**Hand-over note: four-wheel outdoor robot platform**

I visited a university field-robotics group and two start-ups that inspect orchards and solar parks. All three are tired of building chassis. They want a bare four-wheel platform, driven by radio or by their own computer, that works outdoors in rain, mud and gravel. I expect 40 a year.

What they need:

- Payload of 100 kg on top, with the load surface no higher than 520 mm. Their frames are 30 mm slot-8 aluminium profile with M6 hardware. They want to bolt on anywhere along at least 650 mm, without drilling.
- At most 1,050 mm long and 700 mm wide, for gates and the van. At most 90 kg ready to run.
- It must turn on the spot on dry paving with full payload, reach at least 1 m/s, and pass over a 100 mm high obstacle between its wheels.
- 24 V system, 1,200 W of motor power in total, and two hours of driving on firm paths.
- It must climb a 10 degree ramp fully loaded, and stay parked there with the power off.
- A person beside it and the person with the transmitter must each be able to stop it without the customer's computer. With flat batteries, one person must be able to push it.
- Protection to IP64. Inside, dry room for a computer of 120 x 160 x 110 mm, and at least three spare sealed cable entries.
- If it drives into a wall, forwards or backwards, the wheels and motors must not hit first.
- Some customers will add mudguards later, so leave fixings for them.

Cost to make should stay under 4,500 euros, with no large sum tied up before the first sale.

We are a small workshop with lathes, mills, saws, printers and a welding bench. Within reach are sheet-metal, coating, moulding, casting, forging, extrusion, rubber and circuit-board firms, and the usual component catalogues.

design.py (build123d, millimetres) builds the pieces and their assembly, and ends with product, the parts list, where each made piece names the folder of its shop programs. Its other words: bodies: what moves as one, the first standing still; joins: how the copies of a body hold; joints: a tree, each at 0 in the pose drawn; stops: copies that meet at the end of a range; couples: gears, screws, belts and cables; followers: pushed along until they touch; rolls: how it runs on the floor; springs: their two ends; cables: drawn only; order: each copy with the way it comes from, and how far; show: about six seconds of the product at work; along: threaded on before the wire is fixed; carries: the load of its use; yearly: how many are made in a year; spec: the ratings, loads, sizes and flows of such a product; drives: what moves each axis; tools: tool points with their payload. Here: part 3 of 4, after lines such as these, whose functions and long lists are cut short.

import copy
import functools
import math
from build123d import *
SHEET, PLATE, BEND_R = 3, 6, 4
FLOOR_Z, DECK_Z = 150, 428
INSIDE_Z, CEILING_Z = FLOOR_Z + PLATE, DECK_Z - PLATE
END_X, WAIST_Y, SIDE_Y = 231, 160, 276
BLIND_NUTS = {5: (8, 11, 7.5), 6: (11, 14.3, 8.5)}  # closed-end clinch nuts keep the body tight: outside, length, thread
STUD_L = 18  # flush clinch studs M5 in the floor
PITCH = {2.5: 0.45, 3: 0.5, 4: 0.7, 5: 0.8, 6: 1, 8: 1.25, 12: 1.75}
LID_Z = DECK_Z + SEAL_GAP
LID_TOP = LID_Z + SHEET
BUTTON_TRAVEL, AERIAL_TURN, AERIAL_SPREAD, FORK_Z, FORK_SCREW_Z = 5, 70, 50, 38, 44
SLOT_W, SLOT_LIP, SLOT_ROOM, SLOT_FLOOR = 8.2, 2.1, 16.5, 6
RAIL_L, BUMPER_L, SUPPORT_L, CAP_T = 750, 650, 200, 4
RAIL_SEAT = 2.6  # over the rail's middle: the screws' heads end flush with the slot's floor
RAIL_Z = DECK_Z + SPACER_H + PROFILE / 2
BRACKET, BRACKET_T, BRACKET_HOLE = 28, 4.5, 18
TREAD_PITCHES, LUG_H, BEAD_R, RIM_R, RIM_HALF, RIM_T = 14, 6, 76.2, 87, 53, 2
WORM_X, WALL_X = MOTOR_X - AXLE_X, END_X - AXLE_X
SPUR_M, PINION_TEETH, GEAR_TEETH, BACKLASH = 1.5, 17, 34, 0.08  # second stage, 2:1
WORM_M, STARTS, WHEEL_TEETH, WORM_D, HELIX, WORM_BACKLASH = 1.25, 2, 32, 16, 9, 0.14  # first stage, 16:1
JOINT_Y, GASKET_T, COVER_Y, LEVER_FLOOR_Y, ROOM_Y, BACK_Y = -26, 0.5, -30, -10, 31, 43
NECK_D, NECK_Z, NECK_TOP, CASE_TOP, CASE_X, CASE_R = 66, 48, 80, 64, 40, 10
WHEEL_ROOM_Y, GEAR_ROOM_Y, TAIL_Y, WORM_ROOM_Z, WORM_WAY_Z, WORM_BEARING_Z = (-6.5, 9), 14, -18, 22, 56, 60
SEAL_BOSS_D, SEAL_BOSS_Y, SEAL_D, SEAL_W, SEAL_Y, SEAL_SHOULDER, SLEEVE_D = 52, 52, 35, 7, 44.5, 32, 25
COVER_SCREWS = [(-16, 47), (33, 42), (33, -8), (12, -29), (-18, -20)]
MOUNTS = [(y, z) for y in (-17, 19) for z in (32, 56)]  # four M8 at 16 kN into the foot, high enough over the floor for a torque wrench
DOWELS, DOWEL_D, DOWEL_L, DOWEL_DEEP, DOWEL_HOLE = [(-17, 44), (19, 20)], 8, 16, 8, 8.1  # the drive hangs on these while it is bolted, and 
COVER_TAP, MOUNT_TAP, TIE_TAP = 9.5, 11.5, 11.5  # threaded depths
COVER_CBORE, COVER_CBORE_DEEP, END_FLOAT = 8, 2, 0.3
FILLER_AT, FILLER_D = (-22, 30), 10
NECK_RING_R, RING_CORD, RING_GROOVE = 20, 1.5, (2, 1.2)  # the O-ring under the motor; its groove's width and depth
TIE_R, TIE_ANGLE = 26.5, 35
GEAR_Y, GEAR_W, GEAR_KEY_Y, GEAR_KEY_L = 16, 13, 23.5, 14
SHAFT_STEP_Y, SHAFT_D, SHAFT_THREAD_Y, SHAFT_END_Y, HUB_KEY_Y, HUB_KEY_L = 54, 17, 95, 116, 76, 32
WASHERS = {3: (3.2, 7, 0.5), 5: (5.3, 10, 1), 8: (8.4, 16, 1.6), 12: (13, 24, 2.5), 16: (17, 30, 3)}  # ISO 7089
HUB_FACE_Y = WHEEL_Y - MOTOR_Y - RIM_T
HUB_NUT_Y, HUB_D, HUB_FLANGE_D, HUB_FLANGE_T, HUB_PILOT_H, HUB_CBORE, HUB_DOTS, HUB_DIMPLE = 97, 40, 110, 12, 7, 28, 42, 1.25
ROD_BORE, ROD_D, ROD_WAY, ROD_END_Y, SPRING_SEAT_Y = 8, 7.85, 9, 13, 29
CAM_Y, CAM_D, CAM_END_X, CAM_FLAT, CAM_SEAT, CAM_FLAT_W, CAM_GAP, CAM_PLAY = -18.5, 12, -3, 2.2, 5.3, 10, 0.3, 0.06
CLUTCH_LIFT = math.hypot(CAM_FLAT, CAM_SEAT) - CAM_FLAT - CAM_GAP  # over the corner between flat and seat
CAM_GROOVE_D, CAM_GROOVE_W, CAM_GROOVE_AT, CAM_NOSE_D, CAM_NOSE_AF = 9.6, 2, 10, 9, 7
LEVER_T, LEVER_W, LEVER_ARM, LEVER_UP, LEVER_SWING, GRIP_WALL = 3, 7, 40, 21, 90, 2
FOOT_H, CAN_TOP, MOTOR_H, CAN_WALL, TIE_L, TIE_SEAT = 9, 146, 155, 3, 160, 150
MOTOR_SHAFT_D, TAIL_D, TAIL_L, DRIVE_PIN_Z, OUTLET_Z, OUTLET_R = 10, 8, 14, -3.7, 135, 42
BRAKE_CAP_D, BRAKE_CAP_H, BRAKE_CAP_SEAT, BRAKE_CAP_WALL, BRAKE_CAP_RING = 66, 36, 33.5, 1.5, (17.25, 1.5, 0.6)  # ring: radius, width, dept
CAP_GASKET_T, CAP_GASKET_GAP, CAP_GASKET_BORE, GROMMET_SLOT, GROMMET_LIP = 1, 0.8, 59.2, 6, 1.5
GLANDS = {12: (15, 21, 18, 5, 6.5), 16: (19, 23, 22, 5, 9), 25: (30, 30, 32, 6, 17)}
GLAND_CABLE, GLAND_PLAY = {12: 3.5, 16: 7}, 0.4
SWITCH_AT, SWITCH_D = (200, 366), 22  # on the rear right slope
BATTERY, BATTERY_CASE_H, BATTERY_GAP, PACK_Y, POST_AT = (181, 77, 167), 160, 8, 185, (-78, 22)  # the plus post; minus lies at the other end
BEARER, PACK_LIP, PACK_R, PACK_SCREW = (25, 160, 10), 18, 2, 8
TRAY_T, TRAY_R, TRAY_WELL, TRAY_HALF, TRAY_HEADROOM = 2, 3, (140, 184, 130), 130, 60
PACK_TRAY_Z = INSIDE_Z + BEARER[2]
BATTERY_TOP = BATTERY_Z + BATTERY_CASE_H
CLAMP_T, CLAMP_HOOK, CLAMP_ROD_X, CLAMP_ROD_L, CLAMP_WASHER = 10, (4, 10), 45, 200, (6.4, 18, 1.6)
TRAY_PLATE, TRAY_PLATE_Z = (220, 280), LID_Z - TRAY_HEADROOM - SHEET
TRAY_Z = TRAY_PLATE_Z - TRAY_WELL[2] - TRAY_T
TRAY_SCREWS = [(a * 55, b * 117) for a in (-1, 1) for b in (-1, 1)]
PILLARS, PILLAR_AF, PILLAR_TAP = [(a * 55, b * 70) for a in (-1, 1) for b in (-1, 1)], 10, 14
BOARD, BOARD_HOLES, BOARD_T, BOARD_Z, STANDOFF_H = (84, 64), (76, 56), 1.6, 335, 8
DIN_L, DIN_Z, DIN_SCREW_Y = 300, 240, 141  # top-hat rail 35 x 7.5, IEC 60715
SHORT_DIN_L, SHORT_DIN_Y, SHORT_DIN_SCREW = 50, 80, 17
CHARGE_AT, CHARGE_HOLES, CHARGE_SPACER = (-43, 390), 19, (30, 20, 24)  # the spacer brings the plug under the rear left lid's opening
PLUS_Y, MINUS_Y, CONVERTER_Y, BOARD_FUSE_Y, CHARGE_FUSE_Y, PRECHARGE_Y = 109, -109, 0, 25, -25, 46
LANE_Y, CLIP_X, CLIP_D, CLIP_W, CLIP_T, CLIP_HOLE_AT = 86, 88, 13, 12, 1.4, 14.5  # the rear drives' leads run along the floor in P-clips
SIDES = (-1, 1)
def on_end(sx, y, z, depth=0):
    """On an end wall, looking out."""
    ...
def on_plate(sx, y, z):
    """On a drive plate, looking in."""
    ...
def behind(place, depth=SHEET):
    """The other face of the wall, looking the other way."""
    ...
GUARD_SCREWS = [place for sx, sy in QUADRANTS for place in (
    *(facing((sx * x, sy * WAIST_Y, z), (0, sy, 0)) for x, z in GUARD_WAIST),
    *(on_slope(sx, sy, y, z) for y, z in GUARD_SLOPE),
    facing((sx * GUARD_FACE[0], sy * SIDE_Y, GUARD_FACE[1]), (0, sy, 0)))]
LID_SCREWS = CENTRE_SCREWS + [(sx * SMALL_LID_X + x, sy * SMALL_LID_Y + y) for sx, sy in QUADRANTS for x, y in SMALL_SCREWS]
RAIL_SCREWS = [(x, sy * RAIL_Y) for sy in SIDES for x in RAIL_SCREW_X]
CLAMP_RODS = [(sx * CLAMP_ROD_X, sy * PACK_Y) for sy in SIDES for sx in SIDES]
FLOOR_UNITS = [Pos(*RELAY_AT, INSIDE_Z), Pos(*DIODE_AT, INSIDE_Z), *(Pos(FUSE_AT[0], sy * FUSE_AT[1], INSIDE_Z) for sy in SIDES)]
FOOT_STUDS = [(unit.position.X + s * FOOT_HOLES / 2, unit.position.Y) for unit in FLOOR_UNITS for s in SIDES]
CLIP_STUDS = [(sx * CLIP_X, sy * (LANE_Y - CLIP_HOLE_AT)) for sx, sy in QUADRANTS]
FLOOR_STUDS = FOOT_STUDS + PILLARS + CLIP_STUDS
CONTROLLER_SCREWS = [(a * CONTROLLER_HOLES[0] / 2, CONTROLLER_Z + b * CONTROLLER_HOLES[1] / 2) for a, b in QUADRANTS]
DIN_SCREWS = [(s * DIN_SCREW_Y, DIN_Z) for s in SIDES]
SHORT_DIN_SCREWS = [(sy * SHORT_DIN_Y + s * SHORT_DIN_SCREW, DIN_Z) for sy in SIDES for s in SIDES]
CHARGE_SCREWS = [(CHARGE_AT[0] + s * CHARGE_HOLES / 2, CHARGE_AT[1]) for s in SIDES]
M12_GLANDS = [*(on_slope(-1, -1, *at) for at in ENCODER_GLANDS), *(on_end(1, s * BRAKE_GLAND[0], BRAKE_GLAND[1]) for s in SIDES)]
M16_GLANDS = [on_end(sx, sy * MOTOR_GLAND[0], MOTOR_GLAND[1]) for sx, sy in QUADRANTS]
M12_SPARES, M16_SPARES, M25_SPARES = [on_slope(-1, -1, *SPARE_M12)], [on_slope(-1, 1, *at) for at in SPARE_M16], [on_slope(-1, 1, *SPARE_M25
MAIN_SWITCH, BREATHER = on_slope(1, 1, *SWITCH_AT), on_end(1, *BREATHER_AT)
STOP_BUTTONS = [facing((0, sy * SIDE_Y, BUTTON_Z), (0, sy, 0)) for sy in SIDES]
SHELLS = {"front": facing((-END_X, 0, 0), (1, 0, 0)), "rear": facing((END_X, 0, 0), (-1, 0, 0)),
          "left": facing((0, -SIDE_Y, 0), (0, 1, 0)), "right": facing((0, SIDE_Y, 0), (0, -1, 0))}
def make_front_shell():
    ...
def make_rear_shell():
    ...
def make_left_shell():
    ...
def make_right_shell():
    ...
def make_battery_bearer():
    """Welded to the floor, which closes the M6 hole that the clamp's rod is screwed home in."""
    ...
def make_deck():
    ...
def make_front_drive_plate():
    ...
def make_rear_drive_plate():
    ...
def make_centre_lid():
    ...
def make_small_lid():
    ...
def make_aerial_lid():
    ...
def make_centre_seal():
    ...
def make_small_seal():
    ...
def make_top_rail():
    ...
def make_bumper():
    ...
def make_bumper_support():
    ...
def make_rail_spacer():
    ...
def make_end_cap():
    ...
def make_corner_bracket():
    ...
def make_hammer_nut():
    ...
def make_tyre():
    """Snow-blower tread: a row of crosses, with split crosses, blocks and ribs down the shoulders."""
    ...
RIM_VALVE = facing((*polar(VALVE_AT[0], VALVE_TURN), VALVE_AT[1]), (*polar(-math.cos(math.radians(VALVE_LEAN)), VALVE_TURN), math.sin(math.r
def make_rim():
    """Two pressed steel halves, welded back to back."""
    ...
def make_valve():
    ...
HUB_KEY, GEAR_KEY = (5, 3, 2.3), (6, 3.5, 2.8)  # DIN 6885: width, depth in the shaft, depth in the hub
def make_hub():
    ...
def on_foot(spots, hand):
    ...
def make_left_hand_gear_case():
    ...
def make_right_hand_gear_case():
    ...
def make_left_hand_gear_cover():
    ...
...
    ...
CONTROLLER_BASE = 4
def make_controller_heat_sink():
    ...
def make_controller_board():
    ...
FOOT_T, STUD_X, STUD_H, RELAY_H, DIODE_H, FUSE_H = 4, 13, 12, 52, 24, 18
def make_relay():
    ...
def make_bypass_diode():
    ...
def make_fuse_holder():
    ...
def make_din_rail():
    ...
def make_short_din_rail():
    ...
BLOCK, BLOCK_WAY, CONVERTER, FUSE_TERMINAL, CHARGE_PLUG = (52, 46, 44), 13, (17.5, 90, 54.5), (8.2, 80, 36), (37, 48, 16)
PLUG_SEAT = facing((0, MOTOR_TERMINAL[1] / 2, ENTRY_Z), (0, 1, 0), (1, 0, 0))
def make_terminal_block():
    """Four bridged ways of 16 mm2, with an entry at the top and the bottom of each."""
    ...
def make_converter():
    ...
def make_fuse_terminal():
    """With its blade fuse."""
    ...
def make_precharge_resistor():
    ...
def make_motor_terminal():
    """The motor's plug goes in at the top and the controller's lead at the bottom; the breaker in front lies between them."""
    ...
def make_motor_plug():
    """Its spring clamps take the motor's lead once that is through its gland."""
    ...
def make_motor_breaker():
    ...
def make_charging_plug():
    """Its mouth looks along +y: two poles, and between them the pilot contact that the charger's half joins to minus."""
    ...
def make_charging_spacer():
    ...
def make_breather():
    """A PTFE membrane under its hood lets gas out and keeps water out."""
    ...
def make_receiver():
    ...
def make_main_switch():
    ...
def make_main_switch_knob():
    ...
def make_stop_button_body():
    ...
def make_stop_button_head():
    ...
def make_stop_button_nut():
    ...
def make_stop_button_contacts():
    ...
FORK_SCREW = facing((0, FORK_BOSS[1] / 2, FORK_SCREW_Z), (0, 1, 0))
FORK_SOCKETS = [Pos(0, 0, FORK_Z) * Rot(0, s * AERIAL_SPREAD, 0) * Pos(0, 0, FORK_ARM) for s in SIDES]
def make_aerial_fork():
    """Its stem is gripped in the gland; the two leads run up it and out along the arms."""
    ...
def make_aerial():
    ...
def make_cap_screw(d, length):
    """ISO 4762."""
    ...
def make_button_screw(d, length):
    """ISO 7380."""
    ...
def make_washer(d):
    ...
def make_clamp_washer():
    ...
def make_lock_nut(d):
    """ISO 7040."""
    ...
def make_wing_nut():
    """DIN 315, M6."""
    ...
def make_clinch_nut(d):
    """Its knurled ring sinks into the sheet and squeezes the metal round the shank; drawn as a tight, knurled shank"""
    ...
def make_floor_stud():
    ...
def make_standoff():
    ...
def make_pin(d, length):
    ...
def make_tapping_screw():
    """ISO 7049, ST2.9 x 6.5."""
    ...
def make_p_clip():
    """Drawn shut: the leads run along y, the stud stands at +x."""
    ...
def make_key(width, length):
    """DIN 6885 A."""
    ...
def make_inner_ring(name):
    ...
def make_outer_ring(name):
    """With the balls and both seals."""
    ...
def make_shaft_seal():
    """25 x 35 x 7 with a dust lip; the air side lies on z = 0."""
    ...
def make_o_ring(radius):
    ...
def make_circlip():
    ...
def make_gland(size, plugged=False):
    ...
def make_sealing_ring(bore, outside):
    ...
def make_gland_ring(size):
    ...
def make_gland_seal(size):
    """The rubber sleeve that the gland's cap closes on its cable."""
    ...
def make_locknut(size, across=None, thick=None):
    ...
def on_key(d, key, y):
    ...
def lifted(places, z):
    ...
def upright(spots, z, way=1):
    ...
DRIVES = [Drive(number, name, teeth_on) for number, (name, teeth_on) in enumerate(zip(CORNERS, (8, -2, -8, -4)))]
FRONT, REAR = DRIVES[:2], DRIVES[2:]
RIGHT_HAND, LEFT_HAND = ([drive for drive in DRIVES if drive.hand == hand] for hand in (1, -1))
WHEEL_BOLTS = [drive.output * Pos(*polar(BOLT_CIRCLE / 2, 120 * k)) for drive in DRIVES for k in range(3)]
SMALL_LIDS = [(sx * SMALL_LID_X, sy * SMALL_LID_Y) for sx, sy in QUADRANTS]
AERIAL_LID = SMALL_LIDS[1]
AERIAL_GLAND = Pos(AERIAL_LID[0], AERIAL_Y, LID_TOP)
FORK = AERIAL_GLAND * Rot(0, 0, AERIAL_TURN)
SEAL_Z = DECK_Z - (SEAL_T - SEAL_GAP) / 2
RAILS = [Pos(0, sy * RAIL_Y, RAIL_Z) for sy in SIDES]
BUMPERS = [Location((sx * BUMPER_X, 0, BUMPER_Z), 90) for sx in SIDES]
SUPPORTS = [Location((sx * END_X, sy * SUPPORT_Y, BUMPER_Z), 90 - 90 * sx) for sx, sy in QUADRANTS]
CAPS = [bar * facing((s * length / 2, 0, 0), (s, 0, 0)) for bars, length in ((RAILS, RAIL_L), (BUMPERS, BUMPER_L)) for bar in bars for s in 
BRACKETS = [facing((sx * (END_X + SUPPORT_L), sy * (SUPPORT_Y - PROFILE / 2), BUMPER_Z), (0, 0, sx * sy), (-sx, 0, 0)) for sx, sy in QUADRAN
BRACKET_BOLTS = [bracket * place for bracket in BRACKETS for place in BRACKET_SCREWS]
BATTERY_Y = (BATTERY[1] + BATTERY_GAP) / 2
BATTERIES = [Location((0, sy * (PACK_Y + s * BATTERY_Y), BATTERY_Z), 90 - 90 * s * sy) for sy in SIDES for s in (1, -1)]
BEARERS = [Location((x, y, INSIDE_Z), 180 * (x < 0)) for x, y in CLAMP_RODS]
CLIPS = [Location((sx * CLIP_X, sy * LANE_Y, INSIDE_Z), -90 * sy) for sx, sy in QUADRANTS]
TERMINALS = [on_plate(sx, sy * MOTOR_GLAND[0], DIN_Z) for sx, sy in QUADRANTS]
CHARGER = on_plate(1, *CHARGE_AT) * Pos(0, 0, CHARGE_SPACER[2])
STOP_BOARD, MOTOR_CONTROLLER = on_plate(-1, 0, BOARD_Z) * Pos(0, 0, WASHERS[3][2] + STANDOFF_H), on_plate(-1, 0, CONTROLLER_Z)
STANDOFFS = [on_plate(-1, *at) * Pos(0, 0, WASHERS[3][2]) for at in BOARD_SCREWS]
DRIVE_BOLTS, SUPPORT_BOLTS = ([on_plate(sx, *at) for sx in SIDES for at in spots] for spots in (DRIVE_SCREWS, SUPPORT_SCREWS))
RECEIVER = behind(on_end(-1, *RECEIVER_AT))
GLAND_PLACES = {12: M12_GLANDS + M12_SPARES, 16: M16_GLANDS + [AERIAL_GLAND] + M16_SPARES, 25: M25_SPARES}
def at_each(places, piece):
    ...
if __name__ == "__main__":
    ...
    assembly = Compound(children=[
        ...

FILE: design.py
        *at_each(upright(FLOOR_STUDS, FLOOR_Z), make_floor_stud()),  # Floor stud
        *at_each(BEARERS, make_battery_bearer()),  # Battery bearer
        SHELLS["front"] * make_front_shell(),  # Front shell-1
        SHELLS["rear"] * make_rear_shell(),  # Rear shell-1
        SHELLS["left"] * make_left_shell(),  # Left shell-1
        SHELLS["right"] * make_right_shell(),  # Right shell-1
        on_end(-1, 0, 0, SHEET + PLATE) * make_front_drive_plate(),  # Front drive plate-1
        on_end(1, 0, 0, SHEET + PLATE) * make_rear_drive_plate(),  # Rear drive plate-1
        Pos(0, 0, CEILING_Z) * make_deck(),  # Deck-1
        *at_each(map(behind, GUARD_SCREWS), make_clinch_nut(5)),  # Wall clinch nut
        *at_each(GUARD_SCREWS, make_button_screw(5, 8)),  # Mudguard screw
        *at_each(upright(RAIL_SCREWS, CEILING_Z, -1), make_clinch_nut(6)),  # Deck clinch nut

        Pos(0, 0, SEAL_Z) * make_centre_seal(),  # Centre seal-1
        *at_each(upright(SMALL_LIDS, SEAL_Z), make_small_seal()),  # Small seal
        Pos(0, 0, LID_Z) * make_centre_lid(),  # Centre lid-1
        *at_each(upright([at for at in SMALL_LIDS if at != AERIAL_LID], LID_Z), make_small_lid()),  # Small lid
        Pos(*AERIAL_LID, LID_Z) * make_aerial_lid(),  # Aerial lid-1
        *at_each(upright(LID_SCREWS, LID_TOP), make_cap_screw(4, 12)),  # Lid screw
        *at_each(STOP_BUTTONS, make_stop_button_body()),  # Stop button
        *at_each(STOP_BUTTONS, make_sealing_ring(22, 27)),  # Stop button ring
        *at_each(STOP_BUTTONS, make_stop_button_head()),  # Stop button head
        *at_each(map(behind, STOP_BUTTONS), make_stop_button_nut()),  # Stop button nut
        *at_each(STOP_BUTTONS, make_stop_button_contacts()),  # Stop button contacts
        FORK * make_aerial_fork(),  # Aerial fork-1
        FORK * FORK_SCREW * make_tapping_screw(),  # Aerial fork screw-1
        *at_each([FORK * socket for socket in FORK_SOCKETS], make_aerial()),  # Aerial

        *at_each(upright(RAIL_SCREWS, DECK_Z), make_rail_spacer()),  # Rail spacer
        *at_each(RAILS, make_top_rail()),  # Top rail
        *at_each(upright(RAIL_SCREWS, RAIL_Z + RAIL_SEAT), make_button_screw(6, 35)),  # Rail screw
        *at_each(SUPPORTS, make_bumper_support()),  # Bumper support
        *at_each(SUPPORT_BOLTS, make_washer(8)),  # Support washer
        *at_each(lifted(SUPPORT_BOLTS, WASHERS[8][2]), make_cap_screw(8, 30)),  # Support screw
        *at_each(BUMPERS, make_bumper()),  # Bumper
        *at_each(BRACKETS, make_corner_bracket()),  # Corner bracket
        *at_each(BRACKET_BOLTS, make_button_screw(6, 12)),  # Bracket screw
        *at_each(lifted(BRACKET_BOLTS, -BRACKET_T - SLOT_LIP), make_hammer_nut()),  # Hammer nut
        *at_each(CAPS, make_end_cap()),  # End cap

        *at_each([d.case for d in RIGHT_HAND], make_right_hand_gear_case()),  # Right-hand gear case
        *at_each([d.case for d in LEFT_HAND], make_left_hand_gear_case()),  # Left-hand gear case
        *at_each([d.case for d in RIGHT_HAND], make_right_hand_gear_cover()),  # Right-hand gear cover
        *at_each([d.case for d in LEFT_HAND], make_left_hand_gear_cover()),  # Left-hand gear cover
        *at_each([d.gasket for d in DRIVES], make_cover_gasket()),  # Cover gasket
        *at_each([d.case * Pos(FILLER_AT[0], d.hand * FILLER_AT[1], CASE_TOP) for d in DRIVES], make_filler_plug()),  # Filler plug
        *at_each([place for d in DRIVES for place in d.inboard(COVER_SCREWS, COVER_Y + COVER_CBORE_DEEP)], make_button_screw(4, 10)),  # Cover screw

        *at_each(lifted([d.case * place for d in DRIVES for place in on_foot(DOWELS, d.hand)], -DOWEL_DEEP), make_pin(DOWEL_D, DOWEL_L)),  # Drive dowel
        *at_each(DRIVE_BOLTS, make_washer(8)),  # Drive washer
        *at_each(lifted(DRIVE_BOLTS, WASHERS[8][2]), make_cap_screw(8, 20)),  # Drive screw
        *at_each([d.inboard([(0, 0)], SEAL_Y + SEAL_W)[0] for d in DRIVES], make_shaft_seal()),  # Shaft seal
        *at_each([d.output for d in DRIVES], make_output_shaft()),  # Output shaft
        *at_each([d.output for d in DRIVES], make_seal_sleeve()),  # Seal sleeve
        *at_each([d.output for d in DRIVES], make_output_gear()),  # Output gear
        *at_each([d.output * on_key(GEAR_SEAT_D, GEAR_KEY, GEAR_KEY_Y) for d in DRIVES], make_key(GEAR_KEY[0], GEAR_KEY_L)),  # Gear key
        *at_each([d.output * Pos(0, 0, ROOM_Y) for d in DRIVES], make_inner_ring("6004")),  # Wheel bearing inner ring
        *at_each([d.output * Pos(0, 0, ROOM_Y) for d in DRIVES], make_outer_ring("6004")),  # Wheel bearing outer ring
        *at_each([behind(d.output, -TAIL_Y) for d in DRIVES], make_inner_ring("6003")),  # Tail bearing inner ring
        *at_each([behind(d.output, -TAIL_Y) for d in DRIVES], make_outer_ring("6003")),  # Tail bearing outer ring
        *at_each([d.lay for d in DRIVES], make_layshaft()),  # Layshaft
        *at_each([d.lay for d in DRIVES], make_worm_wheel()),  # Worm wheel
        *at_each([d.lay for d in DRIVES], make_worm_wheel_hub()),  # Worm wheel hub
        *at_each([d.lay * Pos(0, 0, ROOM_Y) for d in DRIVES], make_inner_ring("6001")),  # Pinion bearing inner ring
        *at_each([d.lay * Pos(0, 0, ROOM_Y) for d in DRIVES], make_outer_ring("6001")),  # Pinion bearing outer ring
        *at_each([behind(d.lay, -WHEEL_ROOM_Y[0]) for d in DRIVES], make_inner_ring("6802V")),  # Layshaft bearing inner ring
        *at_each([behind(d.lay, -WHEEL_ROOM_Y[0]) for d in DRIVES], make_outer_ring("6802V")),  # Layshaft bearing outer ring
        *at_each([d.lay for d in DRIVES], make_clutch_rod()),  # Clutch rod
        *at_each([d.lay for d in DRIVES], make_clutch_pin()),  # Clutch pin
        *at_each([d.lay * Pos(0, 0, ROD_END_Y) for d in DRIVES], make_clutch_spring()),  # Clutch spring
        *at_each([d.cam for d in DRIVES], make_release_cam()),  # Release cam
        *at_each([d.cam * Pos(0, 0, CAM_GROOVE_AT) for d in DRIVES], make_o_ring((CAM_GROOVE_D + CAM_D) / 4)),  # Cam O-ring
        *at_each([d.lever for d in DRIVES], make_release_lever()),  # Release lever
        *at_each([d.lever for d in DRIVES], make_lever_grip()),  # Lever grip
        *at_each([d.worm for d in DRIVES], make_worm()),  # Worm
        *at_each([d.worm * Pos(0, 0, WORM_BEARING_Z) for d in DRIVES], make_inner_ring("3003")),  # Worm bearing inner ring
        *at_each([d.worm * Pos(0, 0, WORM_BEARING_Z) for d in DRIVES], make_outer_ring("3003")),  # Worm bearing outer ring
        *at_each([d.worm * Pos(0, 0, CIRCLIP_Z) for d in DRIVES], make_circlip()),  # Worm circlip

        *at_each([d.motor * Pos(0, 0, -RING_GROOVE[1] / 2) for d in DRIVES], make_o_ring(NECK_RING_R)),  # Motor O-ring
        *at_each([d.motor for d in DRIVES], make_motor_foot()),  # Motor foot
        *at_each([d.motor for d in DRIVES], make_motor_can()),  # Motor can
        *at_each([d.motor for d in DRIVES], make_motor_head()),  # Motor head
        *at_each([d.motor * Rot(0, 0, turn) for d in DRIVES for turn in (0, 180)], make_motor_magnet()),  # Motor magnet
        *at_each([d.motor * Rot(0, 0, turn) for d in DRIVES for turn in (0, 180)], make_motor_brush()),  # Motor brush
        *at_each([d.motor * Pos(0, 0, z) for d in DRIVES for z in MOTOR_BEARINGS], make_motor_bearing()),  # Motor bearing
        *at_each([d.boot for d in DRIVES], make_cable_boot()),  # Motor cable boot
        *at_each([d.armature for d in DRIVES], make_armature()),  # Armature
        *at_each([d.armature for d in DRIVES], make_lower_winding()),  # Lower winding
        *at_each([d.armature for d in DRIVES], make_upper_winding()),  # Upper winding
        *at_each([d.motor * Pos(s * TIE_R, 0, TIE_SEAT) for d in DRIVES for s in SIDES], make_cap_screw(5, TIE_L)),  # Tie screw
        *at_each([d.encoder for d in FRONT], make_encoder_housing()),  # Encoder
        *at_each([d.top for d in FRONT], make_encoder_disc()),  # Encoder disc
        *at_each([d.encoder * Pos(*at, ENCODER_SEAT) for d in FRONT for at in ENCODER_SCREWS], make_cap_screw(2.5, 25)),  # Encoder screw
        *at_each([d.top * Pos(*at, 0) for d in FRONT for at in BRAKE_SCREWS], make_encoder_cap_spacer()),  # Encoder cap spacer
        *at_each([d.encoder for d in FRONT], make_encoder_cap()),  # Encoder cap
        *at_each([d.top * Pos(*at, BRAKE_CAP_SEAT) for d in FRONT for at in BRAKE_SCREWS], make_cap_screw(3, 40)),  # Encoder cap screw
        *at_each([d.brake for d in REAR], make_brake_body()),  # Brake
        *at_each([d.brake for d in REAR], make_brake_plate()),  # Brake plate
        *at_each([d.armature * Pos(0, 0, MOTOR_H) for d in REAR], make_brake_rotor()),  # Brake rotor
        *at_each([d.armature * on_key(TAIL_D, TAIL_KEY, TAIL_KEY_Z) for d in REAR], make_key(TAIL_KEY[0], TAIL_KEY_L)),  # Brake key
        *at_each([d.brake for d in REAR], make_brake_cap()),  # Brake cap
        *at_each([d.top * Pos(0, 0, (CAP_GASKET_GAP - CAP_GASKET_T) / 2) for d in DRIVES], make_cap_gasket()),  # Cap gasket
        *at_each([d.encoder for d in FRONT] + [d.brake for d in REAR], make_grommet()),  # Grommet
        *at_each([d.top * Pos(*at, BRAKE_CAP_SEAT) for d in REAR for at in BRAKE_SCREWS], make_cap_screw(3, 40)),  # Brake screw

        *at_each([d.output * Pos(0, 0, SHAFT_STEP_Y) for d in DRIVES], make_washer(16)),  # Thrust washer
        *at_each([d.output for d in DRIVES], make_hub()),  # Hub
        *at_each([d.output * on_key(SHAFT_D, HUB_KEY, HUB_KEY_Y) for d in DRIVES], make_key(HUB_KEY[0], HUB_KEY_L)),  # Hub key
        *at_each([d.output * Pos(0, 0, HUB_NUT_Y) for d in DRIVES], make_washer(12)),  # Hub washer
        *at_each([d.output * Pos(0, 0, HUB_NUT_Y + WASHERS[12][2]) for d in DRIVES], make_lock_nut(12)),  # Hub nut
        *at_each([d.rim for d in DRIVES], make_rim()),  # Rim
        *at_each([d.rim for d in DRIVES], make_tyre()),  # Tyre
        *at_each([d.rim * RIM_VALVE for d in DRIVES], make_valve()),  # Valve
        *at_each(lifted(WHEEL_BOLTS, HUB_FACE_Y + 2 * RIM_T), make_cap_screw(8, 16)),  # Wheel screw

        *at_each(M12_GLANDS, make_gland(12)),  # M12 gland
        *at_each(M16_GLANDS + [AERIAL_GLAND], make_gland(16)),  # M16 gland
        *at_each(M12_GLANDS, make_gland_seal(12)),  # M12 gland seal
        *at_each(M16_GLANDS + [AERIAL_GLAND], make_gland_seal(16)),  # M16 gland seal
        *at_each(M12_SPARES, make_gland(12, plugged=True)),  # M12 spare gland
        *at_each(M16_SPARES, make_gland(16, plugged=True)),  # M16 spare gland
        *at_each(M25_SPARES, make_gland(25, plugged=True)),  # M25 spare gland
        *at_each(GLAND_PLACES[12], make_gland_ring(12)),  # M12 gland ring
        *at_each(GLAND_PLACES[16], make_gland_ring(16)),  # M16 gland ring
        *at_each(M25_SPARES, make_gland_ring(25)),  # M25 gland ring
        *at_each(map(behind, GLAND_PLACES[12]), make_locknut(12)),  # M12 gland nut
        *at_each(map(behind, GLAND_PLACES[16]), make_locknut(16)),  # M16 gland nut
        *at_each(map(behind, M25_SPARES), make_locknut(25)),  # M25 gland nut
        BREATHER * make_breather(),  # Breather-1
        BREATHER * make_sealing_ring(12, 16),  # Breather ring-1
        behind(BREATHER) * make_locknut(12),  # Breather nut-1
        MAIN_SWITCH * make_main_switch(),  # Main switch-1
        behind(MAIN_SWITCH) * make_sealing_ring(SWITCH_D, 32),  # Main switch ring-1
        MAIN_SWITCH * make_locknut(SWITCH_D, 27, 5),  # Main switch nut-1
        MAIN_SWITCH * make_main_switch_knob(),  # Main switch knob-1

        *at_each([Pos(0, sy * PACK_Y, PACK_TRAY_Z) for sy in SIDES], make_battery_tray()),  # Battery tray
        *at_each([bearer * Pos(PACK_SCREW, 0, BEARER[2] + TRAY_T) for bearer in BEARERS], make_button_screw(4, 8)),  # Battery tray screw
        *at_each(BATTERIES, make_battery()),  # Battery
        *at_each([Pos(0, sy * PACK_Y, BATTERY_TOP) for sy in SIDES], make_battery_clamp()),  # Battery clamp
        *at_each(upright(CLAMP_RODS, INSIDE_Z), make_clamp_rod()),  # Clamp rod
        *at_each(upright(CLAMP_RODS, BATTERY_TOP + CLAMP_T), make_clamp_washer()),  # Clamp washer
        *at_each(upright(CLAMP_RODS, BATTERY_TOP + CLAMP_T + CLAMP_WASHER[2]), make_wing_nut()),  # Wing nut
        *at_each(upright(PILLARS, INSIDE_Z), make_tray_pillar()),  # Tray pillar
        Pos(0, 0, TRAY_Z) * make_tray(),  # Tray-1
        *at_each(upright(PILLARS, TRAY_Z + TRAY_T), make_button_screw(5, 12)),  # Tray screw
        *at_each(upright(TRAY_SCREWS, TRAY_PLATE_Z - TRAY_T, -1), make_clinch_nut(4)),  # Tray clinch nut
        Pos(0, 0, TRAY_PLATE_Z) * make_tray_plate(),  # Tray plate-1
        *at_each(upright(TRAY_SCREWS, TRAY_PLATE_Z + SHEET), make_button_screw(4, 8)),  # Tray plate screw
        MOTOR_CONTROLLER * make_controller_heat_sink(),  # Motor controller heat sink-1
        MOTOR_CONTROLLER * make_controller_board(),  # Motor controller-1
        *at_each(lifted([on_plate(-1, *at) for at in CONTROLLER_SCREWS], CONTROLLER_BASE), make_cap_screw(3, 8)),  # Controller screw
        *at_each(lifted(STANDOFFS, -WASHERS[3][2]), make_washer(3)),  # Standoff washer
        *at_each(STANDOFFS, make_standoff()),  # Board standoff
        STOP_BOARD * make_stop_board(),  # Stop board-1
        *at_each(lifted(STANDOFFS, STANDOFF_H + BOARD_T), make_cap_screw(3, 6)),  # Board screw
        RECEIVER * make_receiver(),  # Receiver-1
        FLOOR_UNITS[0] * make_relay(),  # Relay-1
        FLOOR_UNITS[1] * make_bypass_diode(),  # Bypass diode-1
        *at_each(FLOOR_UNITS[2:], make_fuse_holder()),  # Fuse holder
        *at_each(upright(FOOT_STUDS, INSIDE_Z + FOOT_T), make_lock_nut(5)),  # Floor nut
        *at_each(CLIPS, make_p_clip()),  # P-clip
        *at_each(upright(CLIP_STUDS, INSIDE_Z + 2 * CLIP_T), make_washer(5)),  # Clip washer
        *at_each(upright(CLIP_STUDS, INSIDE_Z + 2 * CLIP_T + WASHERS[5][2]), make_lock_nut(5)),  # Clip nut
        on_plate(1, 0, DIN_Z) * make_din_rail(),  # DIN rail-1
        *at_each([on_plate(-1, sy * SHORT_DIN_Y, DIN_Z) for sy in SIDES], make_short_din_rail()),  # Short DIN rail
        *at_each(lifted([on_plate(sx, *at) for sx, spots in ((1, DIN_SCREWS), (-1, SHORT_DIN_SCREWS)) for at in spots], 1), make_button_screw(5, 6)),  # DIN rail screw
        *at_each(TERMINALS, make_motor_terminal()),  # Motor terminal
        *at_each(TERMINALS, make_motor_breaker()),  # Motor breaker
        *at_each([terminal * PLUG_SEAT for terminal in TERMINALS], make_motor_plug()),  # Motor plug
        *at_each([on_plate(1, y, DIN_Z) for y in (MINUS_Y, PLUS_Y)], make_terminal_block()),  # Terminal block
        on_plate(1, CONVERTER_Y, DIN_Z) * make_converter(),  # Converter-1
        on_plate(1, BOARD_FUSE_Y, DIN_Z) * make_fuse_terminal(),  # Board fuse-1
        on_plate(1, CHARGE_FUSE_Y, DIN_Z) * make_fuse_terminal(),  # Charging fuse-1
        on_plate(1, PRECHARGE_Y, DIN_Z) * make_precharge_resistor(),  # Precharge resistor-1
        on_plate(1, *CHARGE_AT) * make_charging_spacer(),  # Charging spacer-1
        CHARGER * make_charging_plug(),  # Charging plug-1
        *at_each(lifted([on_plate(1, *at) for at in CHARGE_SCREWS], CHARGE_SPACER[2] + CHARGE_PLUG[2]), make_cap_screw(3, 45)),  # Charging plug screw
    ])


# ---------------------------------------------------------------- product

BLUE, BLACK, BRIGHT, RED = "#0a2fc4 paint", "#141414 plastic", "aluminium", "#d8261c plastic"
PLATE_ALLOY, BAR_ALLOY, PROFILE_ALLOY = "aluminium 5052-H32", "aluminium 6061-T6", "aluminium 6063-T6"
ANODISED, BLACK_PAINT = "black anodised", "#121212 paint"
MOTOR = "wheelchair gearmotor, DC 24 V 300 W 2400 rpm, with greased 32:1 worm and spur gearbox and freewheel lever, left or right hand, IP64"
ENCODER = "optical shaft encoder 256 CPR, 5 V, bore 8"
BRAKE = "spring-applied brake 1 N m, 24 V 9 W, bore 8, 56 x 29, on a 2 mm steel flange"
STOP_BUTTON = "emergency stop button 22 mm, 40 mm head, twist release, 2 NC, 24 V 6 A, IP65"
ISOLATOR = "battery main switch 100 A with removable knob, IP65"
CONTROLLER_NAME = "two-channel motor controller 34 V, 2 x 60 A, with encoder and radio inputs"
WHEEL = "steel rim 3.50 x 6, three bolts, with valve"
TERMINAL_SET = "terminal set for DIN rail, two poles 32 A, with keyed plug and self-resetting thermal breaker 20 A"
VENT = "membrane vent M12 x 1.5, nylon, IP67"


def made(material, finish, *names, **more):
    return {name: {"folder": name.lower().replace(" ", "_").replace("-", "_"), "material": material, "finish": finish, **more} for name in names}


def bought(name, material, finish, grams, *threads):
    return {"bought": name, "material": material, "finish": finish, "grams": grams, **({"threads": list(threads)} if threads else {})}


def thread(d, start, end, male=False, pitch=None, at=(0, 0)):
    return {"male": male, "d": d, "pitch": pitch or PITCH[d], "from": [*at, start], "to": [*at, end]}


def gland_name(size):
    return f"cable gland M{size} x 1.5, nylon, IP68"


def gland(size, grams):
    return bought(gland_name(size), "PA6", BLACK, grams, thread(size, 0, -SHEET - GLANDS[size][3], True, 1.5))


def gland_nut(size, grams):
    return bought(f"gland locknut M{size} x 1.5, nylon", "PA6", BLACK, grams, thread(size, 0, GLANDS[size][3], pitch=1.5))


def key_name(key, length):
    return f"parallel key DIN6885 A {key[0]} x {key[0]} x {length}, steel C45"


def foot_threads(hand):
    return [{"male": False, "d": 8, "pitch": PITCH[8], "from": [WALL_X, hand * y, z], "to": [WALL_X + MOUNT_TAP, hand * y, z]} for y, z in MOUNTS]


STANDARD = {
    "Tray clinch nut": "CLINCH M4", "Floor stud": f"STUD M5x{STUD_L}", "Floor nut": "ISO7040 M5", "Clip nut": "ISO7040 M5",
    "Mudguard screw": "ISO7380 M5x8", "Lid screw": "ISO4762 M4x12", "Rail screw": "ISO7380 M6x35", "Support screw": "ISO4762 M8x30",
    "Bracket screw": "ISO7380 M6x12", "Drive screw": "ISO4762 M8x20", "Aerial fork screw": "TAPPING 2.9x6.5",
    "Encoder screw": "ISO4762 M2.5x25", "Encoder cap screw": "ISO4762 M3x40", "Brake screw": "ISO4762 M3x40", "Wheel screw": "ISO4762 M8x16",
    "Tray screw": "ISO7380 M5x12", "Tray plate screw": "ISO7380 M4x8", "Battery tray screw": "ISO7380 M4x8", "Controller screw": "ISO4762 M3x8",
    "Board screw": "ISO4762 M3x6", "DIN rail screw": "ISO7380 M5x6", "Charging plug screw": "ISO4762 M3x45",
    "Standoff washer": "ISO7089 M3", "Clip washer": "ISO7089 M5", "Drive washer": "ISO7089 M8", "Support washer": "ISO7089 M8", "Thrust washer": "ISO7089 M16",
    "Hub washer": "ISO7089 M12", "Hub nut": "ISO7040 M12", "Drive dowel": f"ISO2338 {DOWEL_D}x{DOWEL_L}", "Wing nut": "DIN315 M6"}

# The gearmotor is sold whole, in two hands, with a threaded output shaft and a tail shaft
BEARING_GRAMS = {"Wheel": (25, 44), "Tail": (13, 26), "Pinion": (7, 15), "Layshaft": (2.5, 4.5), "Worm": (18, 37)}
GEARMOTOR = {
    **{f"{name} bearing {part} ring": bought(MOTOR, "steel", "steel", grams) for name, pair in BEARING_GRAMS.items() for part, grams in zip(("inner", "outer"), pair)},
    "Cover gasket": bought(MOTOR, "card", "grey", 2),
    "Cover screw": bought(MOTOR, "steel", "zinc steel", 1.5),
    "Filler plug": bought(MOTOR, "brass", "brass", 13),
    "Shaft seal": bought(MOTOR, "rubber NBR", "black rubber", 7),
    "Output shaft": bought(MOTOR, "steel", "zinc steel", 290, thread(12, SHAFT_THREAD_Y, SHAFT_END_Y, True)),
    "Seal sleeve": bought(MOTOR, "steel", "steel", 15),
    "Output gear": bought(MOTOR, "steel", "blackened steel", 175),
    "Gear key": bought(MOTOR, "steel", "steel", 4),
    "Layshaft": bought(MOTOR, "steel", "steel", 95),
    "Worm wheel": bought(MOTOR, "bronze", "bronze", 80),
    "Worm wheel hub": bought(MOTOR, "steel", "steel", 38),
    "Clutch rod": bought(MOTOR, "steel", "steel", 10),
    "Clutch pin": bought(MOTOR, "steel", "steel", 4),
    "Clutch spring": bought(MOTOR, "spring steel", "steel", 1),
    "Release cam": bought(MOTOR, "steel", "steel", 20),
    "Cam O-ring": bought(MOTOR, "rubber NBR", "black rubber", 0.1),
    "Release lever": bought(MOTOR, "steel", "blackened steel", 14),
    "Lever grip": bought(MOTOR, "TPE", RED, 1),
    "Worm": bought(MOTOR, "steel", "steel", 79),
    "Worm circlip": bought(MOTOR, "spring steel", "blackened steel", 0.8),
    "Motor O-ring": bought(MOTOR, "rubber NBR", "black rubber", 0.3),
    "Motor foot": bought(MOTOR, "aluminium", BRIGHT, 95),
    "Motor can": bought(MOTOR, "steel", "#161616 paint", 640),
    "Motor head": bought(MOTOR, "aluminium", BRIGHT, 105, *(thread(d, MOTOR_H, MOTOR_H - 9, at=at) for d, spots in ((3, BRAKE_SCREWS), (2.5, ENCODER_TAPS)) for at in spots)),
    "Motor magnet": bought(MOTOR, "ferrite", "dark grey", 150),
    "Motor brush": bought(MOTOR, "carbon", "dark grey", 10),
    "Motor bearing": bought(MOTOR, "steel", "steel", 21),
    "Motor cable boot": bought(MOTOR, "rubber", "black rubber", 4),
    "Armature": bought(MOTOR, "steel", "steel", 860),
    "Lower winding": bought(MOTOR, "copper", "copper", 140),
    "Upper winding": bought(MOTOR, "copper", "copper", 210),
    "Tie screw": bought(MOTOR, "steel", "zinc steel", 26)}
GEARMOTOR_COUNTS = {"Cover screw": len(COVER_SCREWS), "Motor magnet": 2, "Motor brush": 2, "Motor bearing": 2, "Tie screw": 2}

PIECES = {
    **made(BAR_ALLOY, BLUE, "Battery bearer"),
    **made(PLATE_ALLOY, BLUE, "Floor", "Deck", "Front shell", "Rear shell", "Left shell", "Right shell", "Front drive plate", "Rear drive plate", "Centre lid", "Small lid", "Aerial lid"),
    **made("foam", "black", "Centre seal", "Small seal"),
    **made(PROFILE_ALLOY, ANODISED, "Top rail", "Bumper", "Bumper support"),
    **made(BAR_ALLOY, BRIGHT, "Rail spacer", "Hub", "Tray pillar", "Charging spacer", "Encoder cap spacer"),
    **made("stainless steel 303", "stainless steel", "Clamp rod"),
    **made(BAR_ALLOY, ANODISED, "Brake cap", "Encoder cap"),
    **made("rubber EPDM", "black rubber", "Cap gasket"),
    **made("ASA", BLACK, "Aerial fork"),
    **made("PETG", BLACK, "Battery clamp"),
    **made(PLATE_ALLOY, BRIGHT, "Tray", "Battery tray"),
    **made("PC", "clear", "Tray plate"),
    **made("FR4", "green", "Stop board"),
    **{name: {"bought": size, **({"finish": "zinc steel"} if name.endswith("screw") else {})} for name, size in STANDARD.items()},
    **GEARMOTOR,
    **{f"{side}-hand gear case": bought(MOTOR, "aluminium A380", BRIGHT, 950, *foot_threads(hand)) for side, hand in (("Right", 1), ("Left", -1))},
    **{f"{side}-hand gear cover": bought(MOTOR, "aluminium A380", BRIGHT, 60) for side in ("Right", "Left")},
    **{f"{name} clinch nut": bought(f"closed-end self-clinching nut M{d}", "steel", "zinc steel", grams, thread(d, BLIND_NUTS[d][2], -0.9)) for name, d, grams in (("Wall", 5, 3), ("Deck", 6, 8))},
    "Grommet": {**bought("slide-in rubber grommet for a 6 mm slot in a 1.5 mm wall, 3.5 mm cable", "rubber", "black rubber", 0.6), "flexible": True},
    "Clamp washer": bought("large washer ISO 7093 M6, 6.4 x 18 x 1.6", "steel", "zinc steel", 2.8),
    "Hub key": bought(key_name(HUB_KEY, HUB_KEY_L), "steel", "steel", 5),
    "Brake key": bought(key_name(TAIL_KEY, TAIL_KEY_L), "steel", "steel", 0.2),
    "P-clip": bought("nylon P-clip 13 mm, 12 wide, M5, black", "PA6", BLACK, 1.43),
    "End cap": bought("end cap for profile 30 x 30, slot 8", "PA6", BLACK, 4),
    "Corner bracket": bought("corner bracket 28 x 28 for profile 30, slot 8", "aluminium A380", BLACK_PAINT, 20),
    "Hammer nut": bought("hammer nut for profile 30, slot 8, M6, steel", "steel", "zinc steel", 3, thread(6, 1.6, -4.2)),
    "Board standoff": bought(f"hexagon standoff M3 x {STANDOFF_H}, male and female", "brass", "brass", 2, thread(3, 0, -6, True), thread(3, STANDOFF_H, STANDOFF_H - 6)),
    "Tyre": bought("tubeless tyre 13 x 5.00-6, snow-blower tread, 130 kg", "rubber", "#1c1c1c rubber", 1600),
    "Rim": bought(WHEEL, "steel", "#b9c2ca paint", 1050),
    "Valve": bought(WHEEL, "rubber", "black rubber", 8),
    "Encoder": bought(ENCODER, "PA6", BLACK, 25),
    "Encoder disc": bought(ENCODER, "aluminium", BRIGHT, 3),
    "Brake": bought(BRAKE, "steel", "zinc steel", 340),
    "Brake plate": bought(BRAKE, "steel", "steel", 50),
    "Brake rotor": bought(BRAKE, "steel", "dark grey", 30),
    "Stop button": bought(STOP_BUTTON, "zinc", "chrome", 35, thread(22, 0, -13, True, 1.5)),
    "Stop button head": bought(STOP_BUTTON, "PA6", RED, 15),
    "Stop button ring": bought(STOP_BUTTON, "rubber NBR", "black rubber", 0.3),
    "Stop button nut": bought(STOP_BUTTON, "PA6", BLACK, 3, thread(22, 0, 6, pitch=1.5)),
    "Stop button contacts": bought(STOP_BUTTON, "PA6", "dark grey plastic", 25),
    "Aerial": bought("2.4 GHz whisker aerial with coaxial lead", "PA6", BLACK, 2),
    "M12 gland": gland(12, 4), "M16 gland": gland(16, 6),
    **{f"M{size} gland seal": bought(gland_name(size), "rubber NBR", "black rubber", 0.4) for size in GLAND_CABLE},
    "M12 spare gland": gland(12, 4), "M16 spare gland": gland(16, 7), "M25 spare gland": gland(25, 18),  # each with its blanking plug
    **{f"M{size} gland ring": bought(gland_name(size), "rubber NBR", "black rubber", 0.2) for size in GLANDS},
    "M12 gland nut": gland_nut(12, 1), "M16 gland nut": gland_nut(16, 1.3), "M25 gland nut": gland_nut(25, 3),
    "Breather": bought(VENT, "PA6", BLACK, 3, thread(12, 0, -SHEET - GLANDS[12][3], True, 1.5)),
    "Breather ring": bought(VENT, "rubber NBR", "black rubber", 0.2), "Breather nut": gland_nut(12, 1),
    "Main switch": bought(ISOLATOR, "PA6", BLACK, 110, thread(SWITCH_D, -SHEET, 14, True, 1.5)),
    "Main switch nut": bought("panel nut M22 x 1.5, nylon", "PA6", BLACK, 2, thread(SWITCH_D, 0, 5, pitch=1.5)),
    "Main switch ring": bought(ISOLATOR, "rubber NBR", "black rubber", 0.6),
    "Main switch knob": bought(ISOLATOR, "PA6", RED, 8),
    "Battery": bought("AGM lead battery 12 V 22 Ah, 181 x 77 x 167, M5 terminals along the front edge, plus on the right", "ABS", "#26282b plastic", 6300),
    "Motor controller heat sink": bought(CONTROLLER_NAME, "aluminium", BRIGHT, 95),
    "Motor controller": bought(CONTROLLER_NAME, "FR4", "#1d3b27 plastic", 200),
    "Receiver": bought("10-channel 2.4 GHz radio receiver, 5 V", "ABS", BLACK, 18),
    "Relay": bought("power relay 200 A, coil 24 V 4 W", "PA6", BLACK, 220),
    "Bypass diode": bought("diode module 100 A, insulated base", "PA6", "dark grey plastic", 90),
    "Fuse holder": bought("fuse holder with strip fuse 40 A", "PA6", BLACK, 45),
    "DIN rail": bought(f"top-hat rail 35 x 7.5 x {DIN_L}, IEC 60715", "steel", "zinc steel", 105),
    "Short DIN rail": bought(f"top-hat rail 35 x 7.5 x {SHORT_DIN_L}, IEC 60715", "steel", "zinc steel", 17),
    "Motor terminal": bought(TERMINAL_SET, "PA6", "grey plastic", 35), "Motor plug": bought(TERMINAL_SET, "PA6", "grey plastic", 12), "Motor breaker": bought(TERMINAL_SET, "PA6", "yellow plastic", 5),
    "Precharge resistor": bought("resistor terminal for DIN rail, 220 ohm 5 W", "PA6", "grey plastic", 25),
    "Terminal block": bought("distribution block for DIN rail, 8 x 16 mm2, 125 A", "PA6", "grey plastic", 140),
    **{f"{name} fuse": bought(f"fuse terminal for DIN rail with blade fuse {amps} A", "PA6", "grey plastic", 20) for name, amps in (("Board", 5), ("Charging", 20))},
    "Converter": bought("DC converter 24 V to 12 V 1.25 A for DIN rail", "PC", "grey plastic", 70),
    "Charging plug": bought("charging plug 50 A, two poles and a pilot contact", "PC", "grey plastic", 40)}

PLUS_X, PLUS_Z, MINUS_X, MINUS_Z, LEFTWARD = (1, 0, 0), (0, 0, 1), (-1, 0, 0), (0, 0, -1), (0, -1, 0)


def copies(piece, count):
    return [f"{piece}-{k + 1}" for k in range(count)]


def xyz(point):
    return [round(v, 3) for v in Vector(point)]


def spot(place, x=0, y=0, z=0):
    return (place * Pos(x, y, z)).position


def handed(drive, piece):
    side, drives = ("Right", RIGHT_HAND) if drive.hand > 0 else ("Left", LEFT_HAND)
    return f"{side}-hand {piece}-{drives.index(drive) + 1}"


def at_end(drive, piece, each=1):
    """Copies of a piece that only the front drives have, or only the rear ones."""
    return DRIVES[drive.number % 2](piece, each)

def shell_under(place):
    """The shell that a place on the walls lies on."""
    x, y, _ = place.position
    return ("Left" if y < 0 else "Right") + " shell-1" if abs(y) > WAIST_Y + 1 else ("Front" if x < 0 else "Rear") + " shell-1"


BUTTONS = ["left stop button", "right stop button"]
BODIES = {"frame": [], **{name: [f"Stop button head-{k}"] for k, name in enumerate(BUTTONS, 1)}, "main switch": ["Main switch knob-1"]}
JOINTS = [
    # A button latches when pressed and is released by a twist, which its slide leaves out
    *({"name": name, "type": "slide", "on": "frame", "moves": name, "at": xyz(place.position), "axis": xyz(-place.z_axis.direction), "range": [0, BUTTON_TRAVEL], "holds_by": [f"Stop button-{k}", f"Stop button head-{k}"]}
      for k, (name, place) in enumerate(zip(BUTTONS, STOP_BUTTONS), 1)),
    {"name": "main switch", "type": "hinge", "on": "frame", "moves": "main switch", "at": xyz(MAIN_SWITCH.position), "axis": xyz(MAIN_SWITCH.z_axis.direction), "range": [0, 90], "holds_by": ["Main switch-1", "Main switch knob-1"]}]
WALLS = [f"{name.capitalize()} shell-1" for name in SHELLS]
RAIL_UNITS = [*copies("Terminal block", 2), "Converter-1", "Board fuse-1", "Charging fuse-1", "Precharge resistor-1"]
# Every screw of the drives, wheels, rails and bumpers is set with a medium threadlocker, which has no join of its own
JOINS = [
    *([plate, wall, "weld"] for plate in ("Floor-1", "Deck-1") for wall in WALLS),
    *([end, side, "weld"] for end in WALLS[:2] for side in WALLS[2:]),
    *([f"{end} drive plate-1", other, "weld"] for end in ("Front", "Rear") for other in (f"{end} shell-1", "Floor-1")),
    *([bearer, "Floor-1", "weld"] for bearer in copies("Battery bearer", len(CLAMP_RODS))),
    *([stud, "Floor-1", "press"] for stud in copies("Floor stud", len(FLOOR_STUDS))),
    *([nut, shell_under(place), "press"] for nut, place in zip(copies("Wall clinch nut", len(GUARD_SCREWS)), GUARD_SCREWS)),
    *([nut, "Deck-1", "press"] for nut in copies("Deck clinch nut", len(RAIL_SCREWS))),
    *([nut, "Tray-1", "press"] for nut in copies("Tray clinch nut", len(TRAY_SCREWS))),
    *([cap, bar, "press"] for cap, bar in zip(copies("End cap", len(CAPS)), [bar for bar in copies("Top rail", 2) + copies("Bumper", 2) for _ in SIDES])),
    *([aerial, "Aerial fork-1", "glue"] for aerial in copies("Aerial", 2)),
    ["Aerial fork-1", "M16 gland seal-5", "press"],  # the gland's cap closes the rubber on the stem
    ["Receiver-1", "Front shell-1", "glue"],  # foam tape
    # The screws hold the supports and gear cases; they are bedded in a removable flange sealant, which closes the screw holes
    *([support, shell_under(place), "glue"] for support, place in zip(copies("Bumper support", 4), SUPPORTS)),
    *([handed(d, "gear case"), shell_under(d.case), "glue"] for d in DRIVES),
    *([unit, "DIN rail-1", "snap"] for unit in RAIL_UNITS),
    *([terminal, rail, "snap"] for terminal, rail in zip(copies("Motor terminal", 4), copies("Short DIN rail", 2) + 2 * ["DIN rail-1"]))]
COUPLES, FOLLOWERS, SPRINGS, STOPS, MOTORS = [], [], [], [], []
for d in DRIVES:
    wheel, lay, rotor, clutch, lever = (f"{d.name} {part}" for part in ("wheel", "layshaft", "motor", "clutch", "lever"))
    case = handed(d, "gear case")
    BODIES[wheel] = [*map(d, ("Output shaft", "Seal sleeve", "Output gear", "Gear key", "Wheel bearing inner ring", "Tail bearing inner ring", "Thrust washer", "Hub", "Hub key", "Hub washer", "Hub nut", "Rim", "Tyre", "Valve")),
                     *d("Wheel screw", 3)]
    BODIES[lay] = [*map(d, ("Layshaft", "Worm wheel", "Worm wheel hub", "Pinion bearing inner ring", "Layshaft bearing inner ring", "Clutch spring"))]
    BODIES[rotor] = [*map(d, ("Armature", "Lower winding", "Upper winding", "Worm", "Worm bearing inner ring", "Worm circlip")),
                     *(at_end(d, piece) for piece in (("Encoder disc",) if d in FRONT else ("Brake rotor", "Brake key")))]
    BODIES[clutch] = [d("Clutch rod"), d("Clutch pin")]
    BODIES[lever] = [*map(d, ("Release cam", "Release lever", "Lever grip", "Cam O-ring"))]
    JOINTS += [
        {"name": wheel, "type": "hinge", "on": "frame", "moves": wheel, "at": xyz(d.rim.position), "axis": [0, -1, 0]},
        {"name": lay, "type": "hinge", "on": "frame", "moves": lay, "at": xyz(d.lay.position), "axis": [0, -1, 0]},
        {"name": rotor, "type": "hinge", "on": "frame", "moves": rotor, "at": xyz(d.motor.position), "axis": PLUS_Z},
        {"name": clutch, "type": "slide", "on": lay, "moves": clutch, "at": xyz(d.lay.position), "axis": [0, d.sy, 0], "range": [0, CLUTCH_LIFT]},
        {"name": lever, "type": "hinge", "on": "frame", "moves": lever, "at": xyz(d.cam.position), "axis": [d.sy, 0, 0], "range": [0, LEVER_SWING], "holds_by": [d("Release cam"), d("Clutch rod")]}]
    COUPLES += [
        {"follows": lay, "drive": wheel, "ratio": -GEAR_TEETH / PINION_TEETH, "between": [d("Layshaft"), d("Output gear")]},
        {"follows": rotor, "drive": lay, "ratio": -d.sx * WHEEL_TEETH / STARTS, "between": [d("Worm"), d("Worm wheel")]}]
    FOLLOWERS.append({"joint": clutch, "between": [d("Clutch rod"), d("Release cam")], "toward": -1})
    SPRINGS.append({"copy": d("Clutch spring"), "from": [clutch, xyz((d.lay * Pos(0, 0, ROD_END_Y)).position)], "to": [lay, xyz((d.lay * Pos(0, 0, SPRING_SEAT_Y)).position)]})
    STOPS += [{"joint": lever, "at": end, "between": [d("Release lever"), case]} for end in (0, LEVER_SWING)]
    # Estimated: 300 W at 2400 rpm are 1.19 N m at 16 A, through 32:1 at 70 %; the peak is at 30 A, half of a channel's current.
    # Turning on the spot with the full payload on dry paving (friction 0.8) takes 42 N m a wheel.
    MOTORS.append({"joint": wheel, "by": [d("Motor can"), d("Armature")], "rated": 26, "peak": 52, "speed": 450, "brake": d in REAR})
    JOINS += [
        *([dowel, case, "press"] for dowel in d("Drive dowel", 2)),
        [d("Tyre"), d("Rim"), "press"]]  # the air presses the beads onto their seats


# ---------------------------------------------------------------- order of assembly

def put(names, way=None, travel=40, **more):
    names = [names] if isinstance(names, str) else list(names)
    return {"put": names, **({"from": xyz(way), "travel": travel} if way else {}), **more}


def put_along(piece, places, travel):
    """One step for each direction that the copies at these places come from."""
    steps = {}
    for name, place in zip(copies(piece, len(places)), places):
        steps.setdefault(tuple(xyz(place.z_axis.direction)), []).append(name)
    return [put(names, direction, travel) for direction, names in steps.items()]


def group(name, *steps):
    return {"group": name, "steps": list(steps)}


def drive_steps(d):
    """Dresses one gearmotor on the bench, hangs it on its dowels and bolts it on."""
    inward, unit = (-d.sx, 0, 0), f"{d.name} drive"
    gearmotor = [handed(d, "gear case"), handed(d, "gear cover")]
    for piece in GEARMOTOR:
        gearmotor += d(piece, GEARMOTOR_COUNTS[piece]) if piece in GEARMOTOR_COUNTS else [d(piece)]
    if d in FRONT:
        top = [put(d("Cap gasket"), PLUS_Z), put([at_end(d, "Encoder"), at_end(d, "Encoder disc")], PLUS_Z), put(at_end(d, "Encoder screw", 2), PLUS_Z), put(at_end(d, "Encoder cap spacer", 3), PLUS_Z),
               put(d("Grommet"), d.encoder.x_axis.direction, 10), put(at_end(d, "Encoder cap"), PLUS_Z), put(at_end(d, "Encoder cap screw", 3), PLUS_Z, 50)]
    else:
        top = [put(at_end(d, "Brake key"), d.armature.x_axis.direction), put(d("Cap gasket"), PLUS_Z), put([at_end(d, part) for part in ("Brake", "Brake plate", "Brake rotor")], PLUS_Z),
               put(d("Grommet"), d.brake.x_axis.direction, 10), put(at_end(d, "Brake cap"), PLUS_Z), put(at_end(d, "Brake screw", 3), PLUS_Z, 50)]
    return [
        group(unit, put(gearmotor), put(d("Drive dowel", 2), inward), *top, put(d("Thrust washer"), (0, d.sy, 0), 70), put(d("Hub key"), d.output.x_axis.direction, 20)),
        put("@" + unit, (d.sx, 0, 0), 100), *(from_inside(d(piece, 4), inward, 150) for piece in ("Drive washer", "Drive screw"))]


def wheel_steps(d):
    out, wheel = (0, d.sy, 0), f"{d.name} wheel set"
    return [
        group(wheel, put([d("Rim"), d("Valve")]), put(d("Tyre"), out, 130), put(d("Hub"), (0, -d.sy, 0), 80), put(d("Wheel screw", 3), out, 70)),
        put("@" + wheel, out, 150), put(d("Hub washer"), out, 70), put(d("Hub nut"), out, 70)]


def bumper_steps(k, sx):
    out, supports = (sx, 0, 0), copies("Bumper support", 4)[2 * k:2 * k + 2]
    nuts, screws = (copies(piece, 8)[4 * k:4 * k + 4] for piece in ("Hammer nut", "Bracket screw"))
    bar = f"bumper {k + 1}"
    return [
        put(nuts[::2], out), put(copies("Corner bracket", 4)[2 * k:2 * k + 2], PLUS_Z), *(from_inside(screw, (0, -sy, 0), 30) for screw, sy in zip(screws[::2], SIDES)),
        group(bar, put(f"Bumper-{k + 1}"), *(put(nut, (0, sy, 0), BUMPER_L / 2) for nut, sy in zip(nuts[1::2], SIDES))),
        put("@" + bar, out), from_inside(screws[1::2], (-sx, 0, 0), 30)]


def from_inside(names, way, travel):
    """Lowered from above, then pushed home."""
    return put(names, path=[xyz(Vector(way) * travel), [0, 0, 320]])


def behind_wall(names, place, travel):
    """Lowered into the middle of the body, and brought to the inside of a wall."""
    start = spot(place, z=-travel)
    return put(names, path=[xyz(start - place.position), [-start.X, -start.Y, 0], [0, 0, 200]])


def gland_steps(size, spares):
    """The glands in the walls; the spare ones come last."""
    places = GLAND_PLACES[size]
    used = len(places) - len(spares)
    for k, place in enumerate(places, 1):
        parts = [f"gland-{k}", f"gland seal-{k}"] if k <= used else [f"spare gland-{k - used}"]
        if place is not AERIAL_GLAND:
            yield put([f"M{size} {part}" for part in (*parts, f"gland ring-{k}")], place.z_axis.direction, 30)
            yield behind_wall(f"M{size} gland nut-{k}", place, 25)


def stop_button_steps(k, place):
    return [put([f"Stop button-{k}", f"Stop button ring-{k}", f"Stop button head-{k}"], place.z_axis.direction),
            behind_wall(f"Stop button nut-{k}", place, 25), behind_wall(f"Stop button contacts-{k}", place, 40)]


def shell_steps(name, wall):
    """A shell gets its clinch nuts before it is welded."""
    nuts = [put(nut, -place.z_axis.direction, 20) for nut, place in zip(copies("Wall clinch nut", len(GUARD_SCREWS)), GUARD_SCREWS) if shell_under(place) == wall]
    return [group(f"{name} shell", put(wall), *nuts), put(f"@{name} shell", -SHELLS[name].z_axis.direction, 150)]


def battery_steps(k, sy):
    outer, inner = copies("Battery", 4)[2 * k:2 * k + 2]
    return [put(f"Battery tray-{k + 1}", path=[[0, 0, 30], [0, -sy * 80, 0], [0, 0, 300]]), put(copies("Battery tray screw", 4)[2 * k:2 * k + 2], PLUS_Z, 300),
            put(outer, path=[[0, 0, 4], [0, -sy * 2 * BATTERY_Y, 0], [0, 0, 320]]), put(inner, PLUS_Z, 300), put(f"Battery clamp-{k + 1}", path=[[0, 0, CLAMP_HOOK[1] + 1], [0, -sy * 70, 0], [0, 0, 140]])]


def terminal_steps(k, sx):
    return from_inside([name for piece in ("Motor terminal", "Motor breaker", "Motor plug") for name in copies(piece, 4)[2 * k:2 * k + 2]], (-sx, 0, 0), 150)


# The body is welded and coated once its deck is on; all that follows is screwed in.
ORDER = [
    put("Floor-1"), put(copies("Floor stud", len(FLOOR_STUDS)), MINUS_Z), put(copies("Battery bearer", len(CLAMP_RODS)), PLUS_Z),
    *(step for name, wall in zip(SHELLS, WALLS) for step in shell_steps(name, wall)),
    put(["Front drive plate-1", "Rear drive plate-1"], PLUS_Z, 300), group("deck", put("Deck-1"), put(copies("Deck clinch nut", 6), MINUS_Z)), put("@deck", PLUS_Z),
    *put_along("Mudguard screw", GUARD_SCREWS, 20),
    *gland_steps(12, M12_SPARES), *gland_steps(16, M16_SPARES), *gland_steps(25, M25_SPARES),
    put(["Breather-1", "Breather ring-1"], PLUS_X, 30), behind_wall("Breather nut-1", BREATHER, 25),
    *(step for d in DRIVES for step in drive_steps(d)),
    *(step for k, sx in enumerate(SIDES) for step in (put(copies("Bumper support", 4)[2 * k:2 * k + 2], (sx, 0, 0), 150),
                                                        *(from_inside(copies(piece, 4)[2 * k:2 * k + 2], (-sx, 0, 0), 150) for piece in ("Support washer", "Support screw")))),
    from_inside(["Motor controller heat sink-1", "Motor controller-1"], PLUS_X, 150), from_inside(copies("Controller screw", 4), PLUS_X, 150),
    from_inside(copies("Standoff washer", 4), PLUS_X, 150), from_inside(copies("Board standoff", 4), PLUS_X, 150), from_inside("Stop board-1", PLUS_X, 150), from_inside(copies("Board screw", 4), PLUS_X, 150), from_inside("Receiver-1", PLUS_X, 150),
    from_inside("DIN rail-1", MINUS_X, 150), from_inside(copies("DIN rail screw", 2), MINUS_X, 150), from_inside(RAIL_UNITS, MINUS_X, 150),
    from_inside(copies("Short DIN rail", 2), PLUS_X, 150), from_inside(copies("DIN rail screw", 6)[2:], PLUS_X, 150), *(terminal_steps(k, sx) for k, sx in enumerate(SIDES)),
    from_inside("Charging spacer-1", MINUS_X, 150), from_inside("Charging plug-1", MINUS_X, 130), from_inside(copies("Charging plug screw", 2), MINUS_X, 130),
    put(["Relay-1", "Bypass diode-1", *copies("Fuse holder", 2)], path=[[0, 0, 14], [-70, 0, 0], [0, 0, 300]]), put(copies("Floor nut", 8), path=[[0, 0, 80], [-70, 0, 0], [0, 0, 300]]),
    *(put(copies(piece, 4), PLUS_Z, 300) for piece in ("P-clip", "Clip washer", "Clip nut")),
    behind_wall(["Main switch-1", "Main switch ring-1"], MAIN_SWITCH, 30), put("Main switch nut-1", MAIN_SWITCH.z_axis.direction, 30),
    put("Main switch knob-1", MAIN_SWITCH.z_axis.direction, 30, turn={"at": xyz(MAIN_SWITCH.position), "axis": xyz(MAIN_SWITCH.z_axis.direction), "angle": 90}),
    *(step for k, place in enumerate(STOP_BUTTONS, 1) for step in stop_button_steps(k, place)),
    *(step for k, sy in enumerate(SIDES) for step in battery_steps(k, sy)), put(copies("Clamp rod", 4), PLUS_Z, 300), put(copies("Clamp washer", 4), PLUS_Z, 120), put(copies("Wing nut", 4), PLUS_Z, 120),
    put(copies("Tray pillar", 4), PLUS_Z, 300),
    group("tray", put("Tray-1"), put(copies("Tray clinch nut", 4), MINUS_Z, 10)), put("@tray", PLUS_Z, 220), put(copies("Tray screw", 4), PLUS_Z, 220),
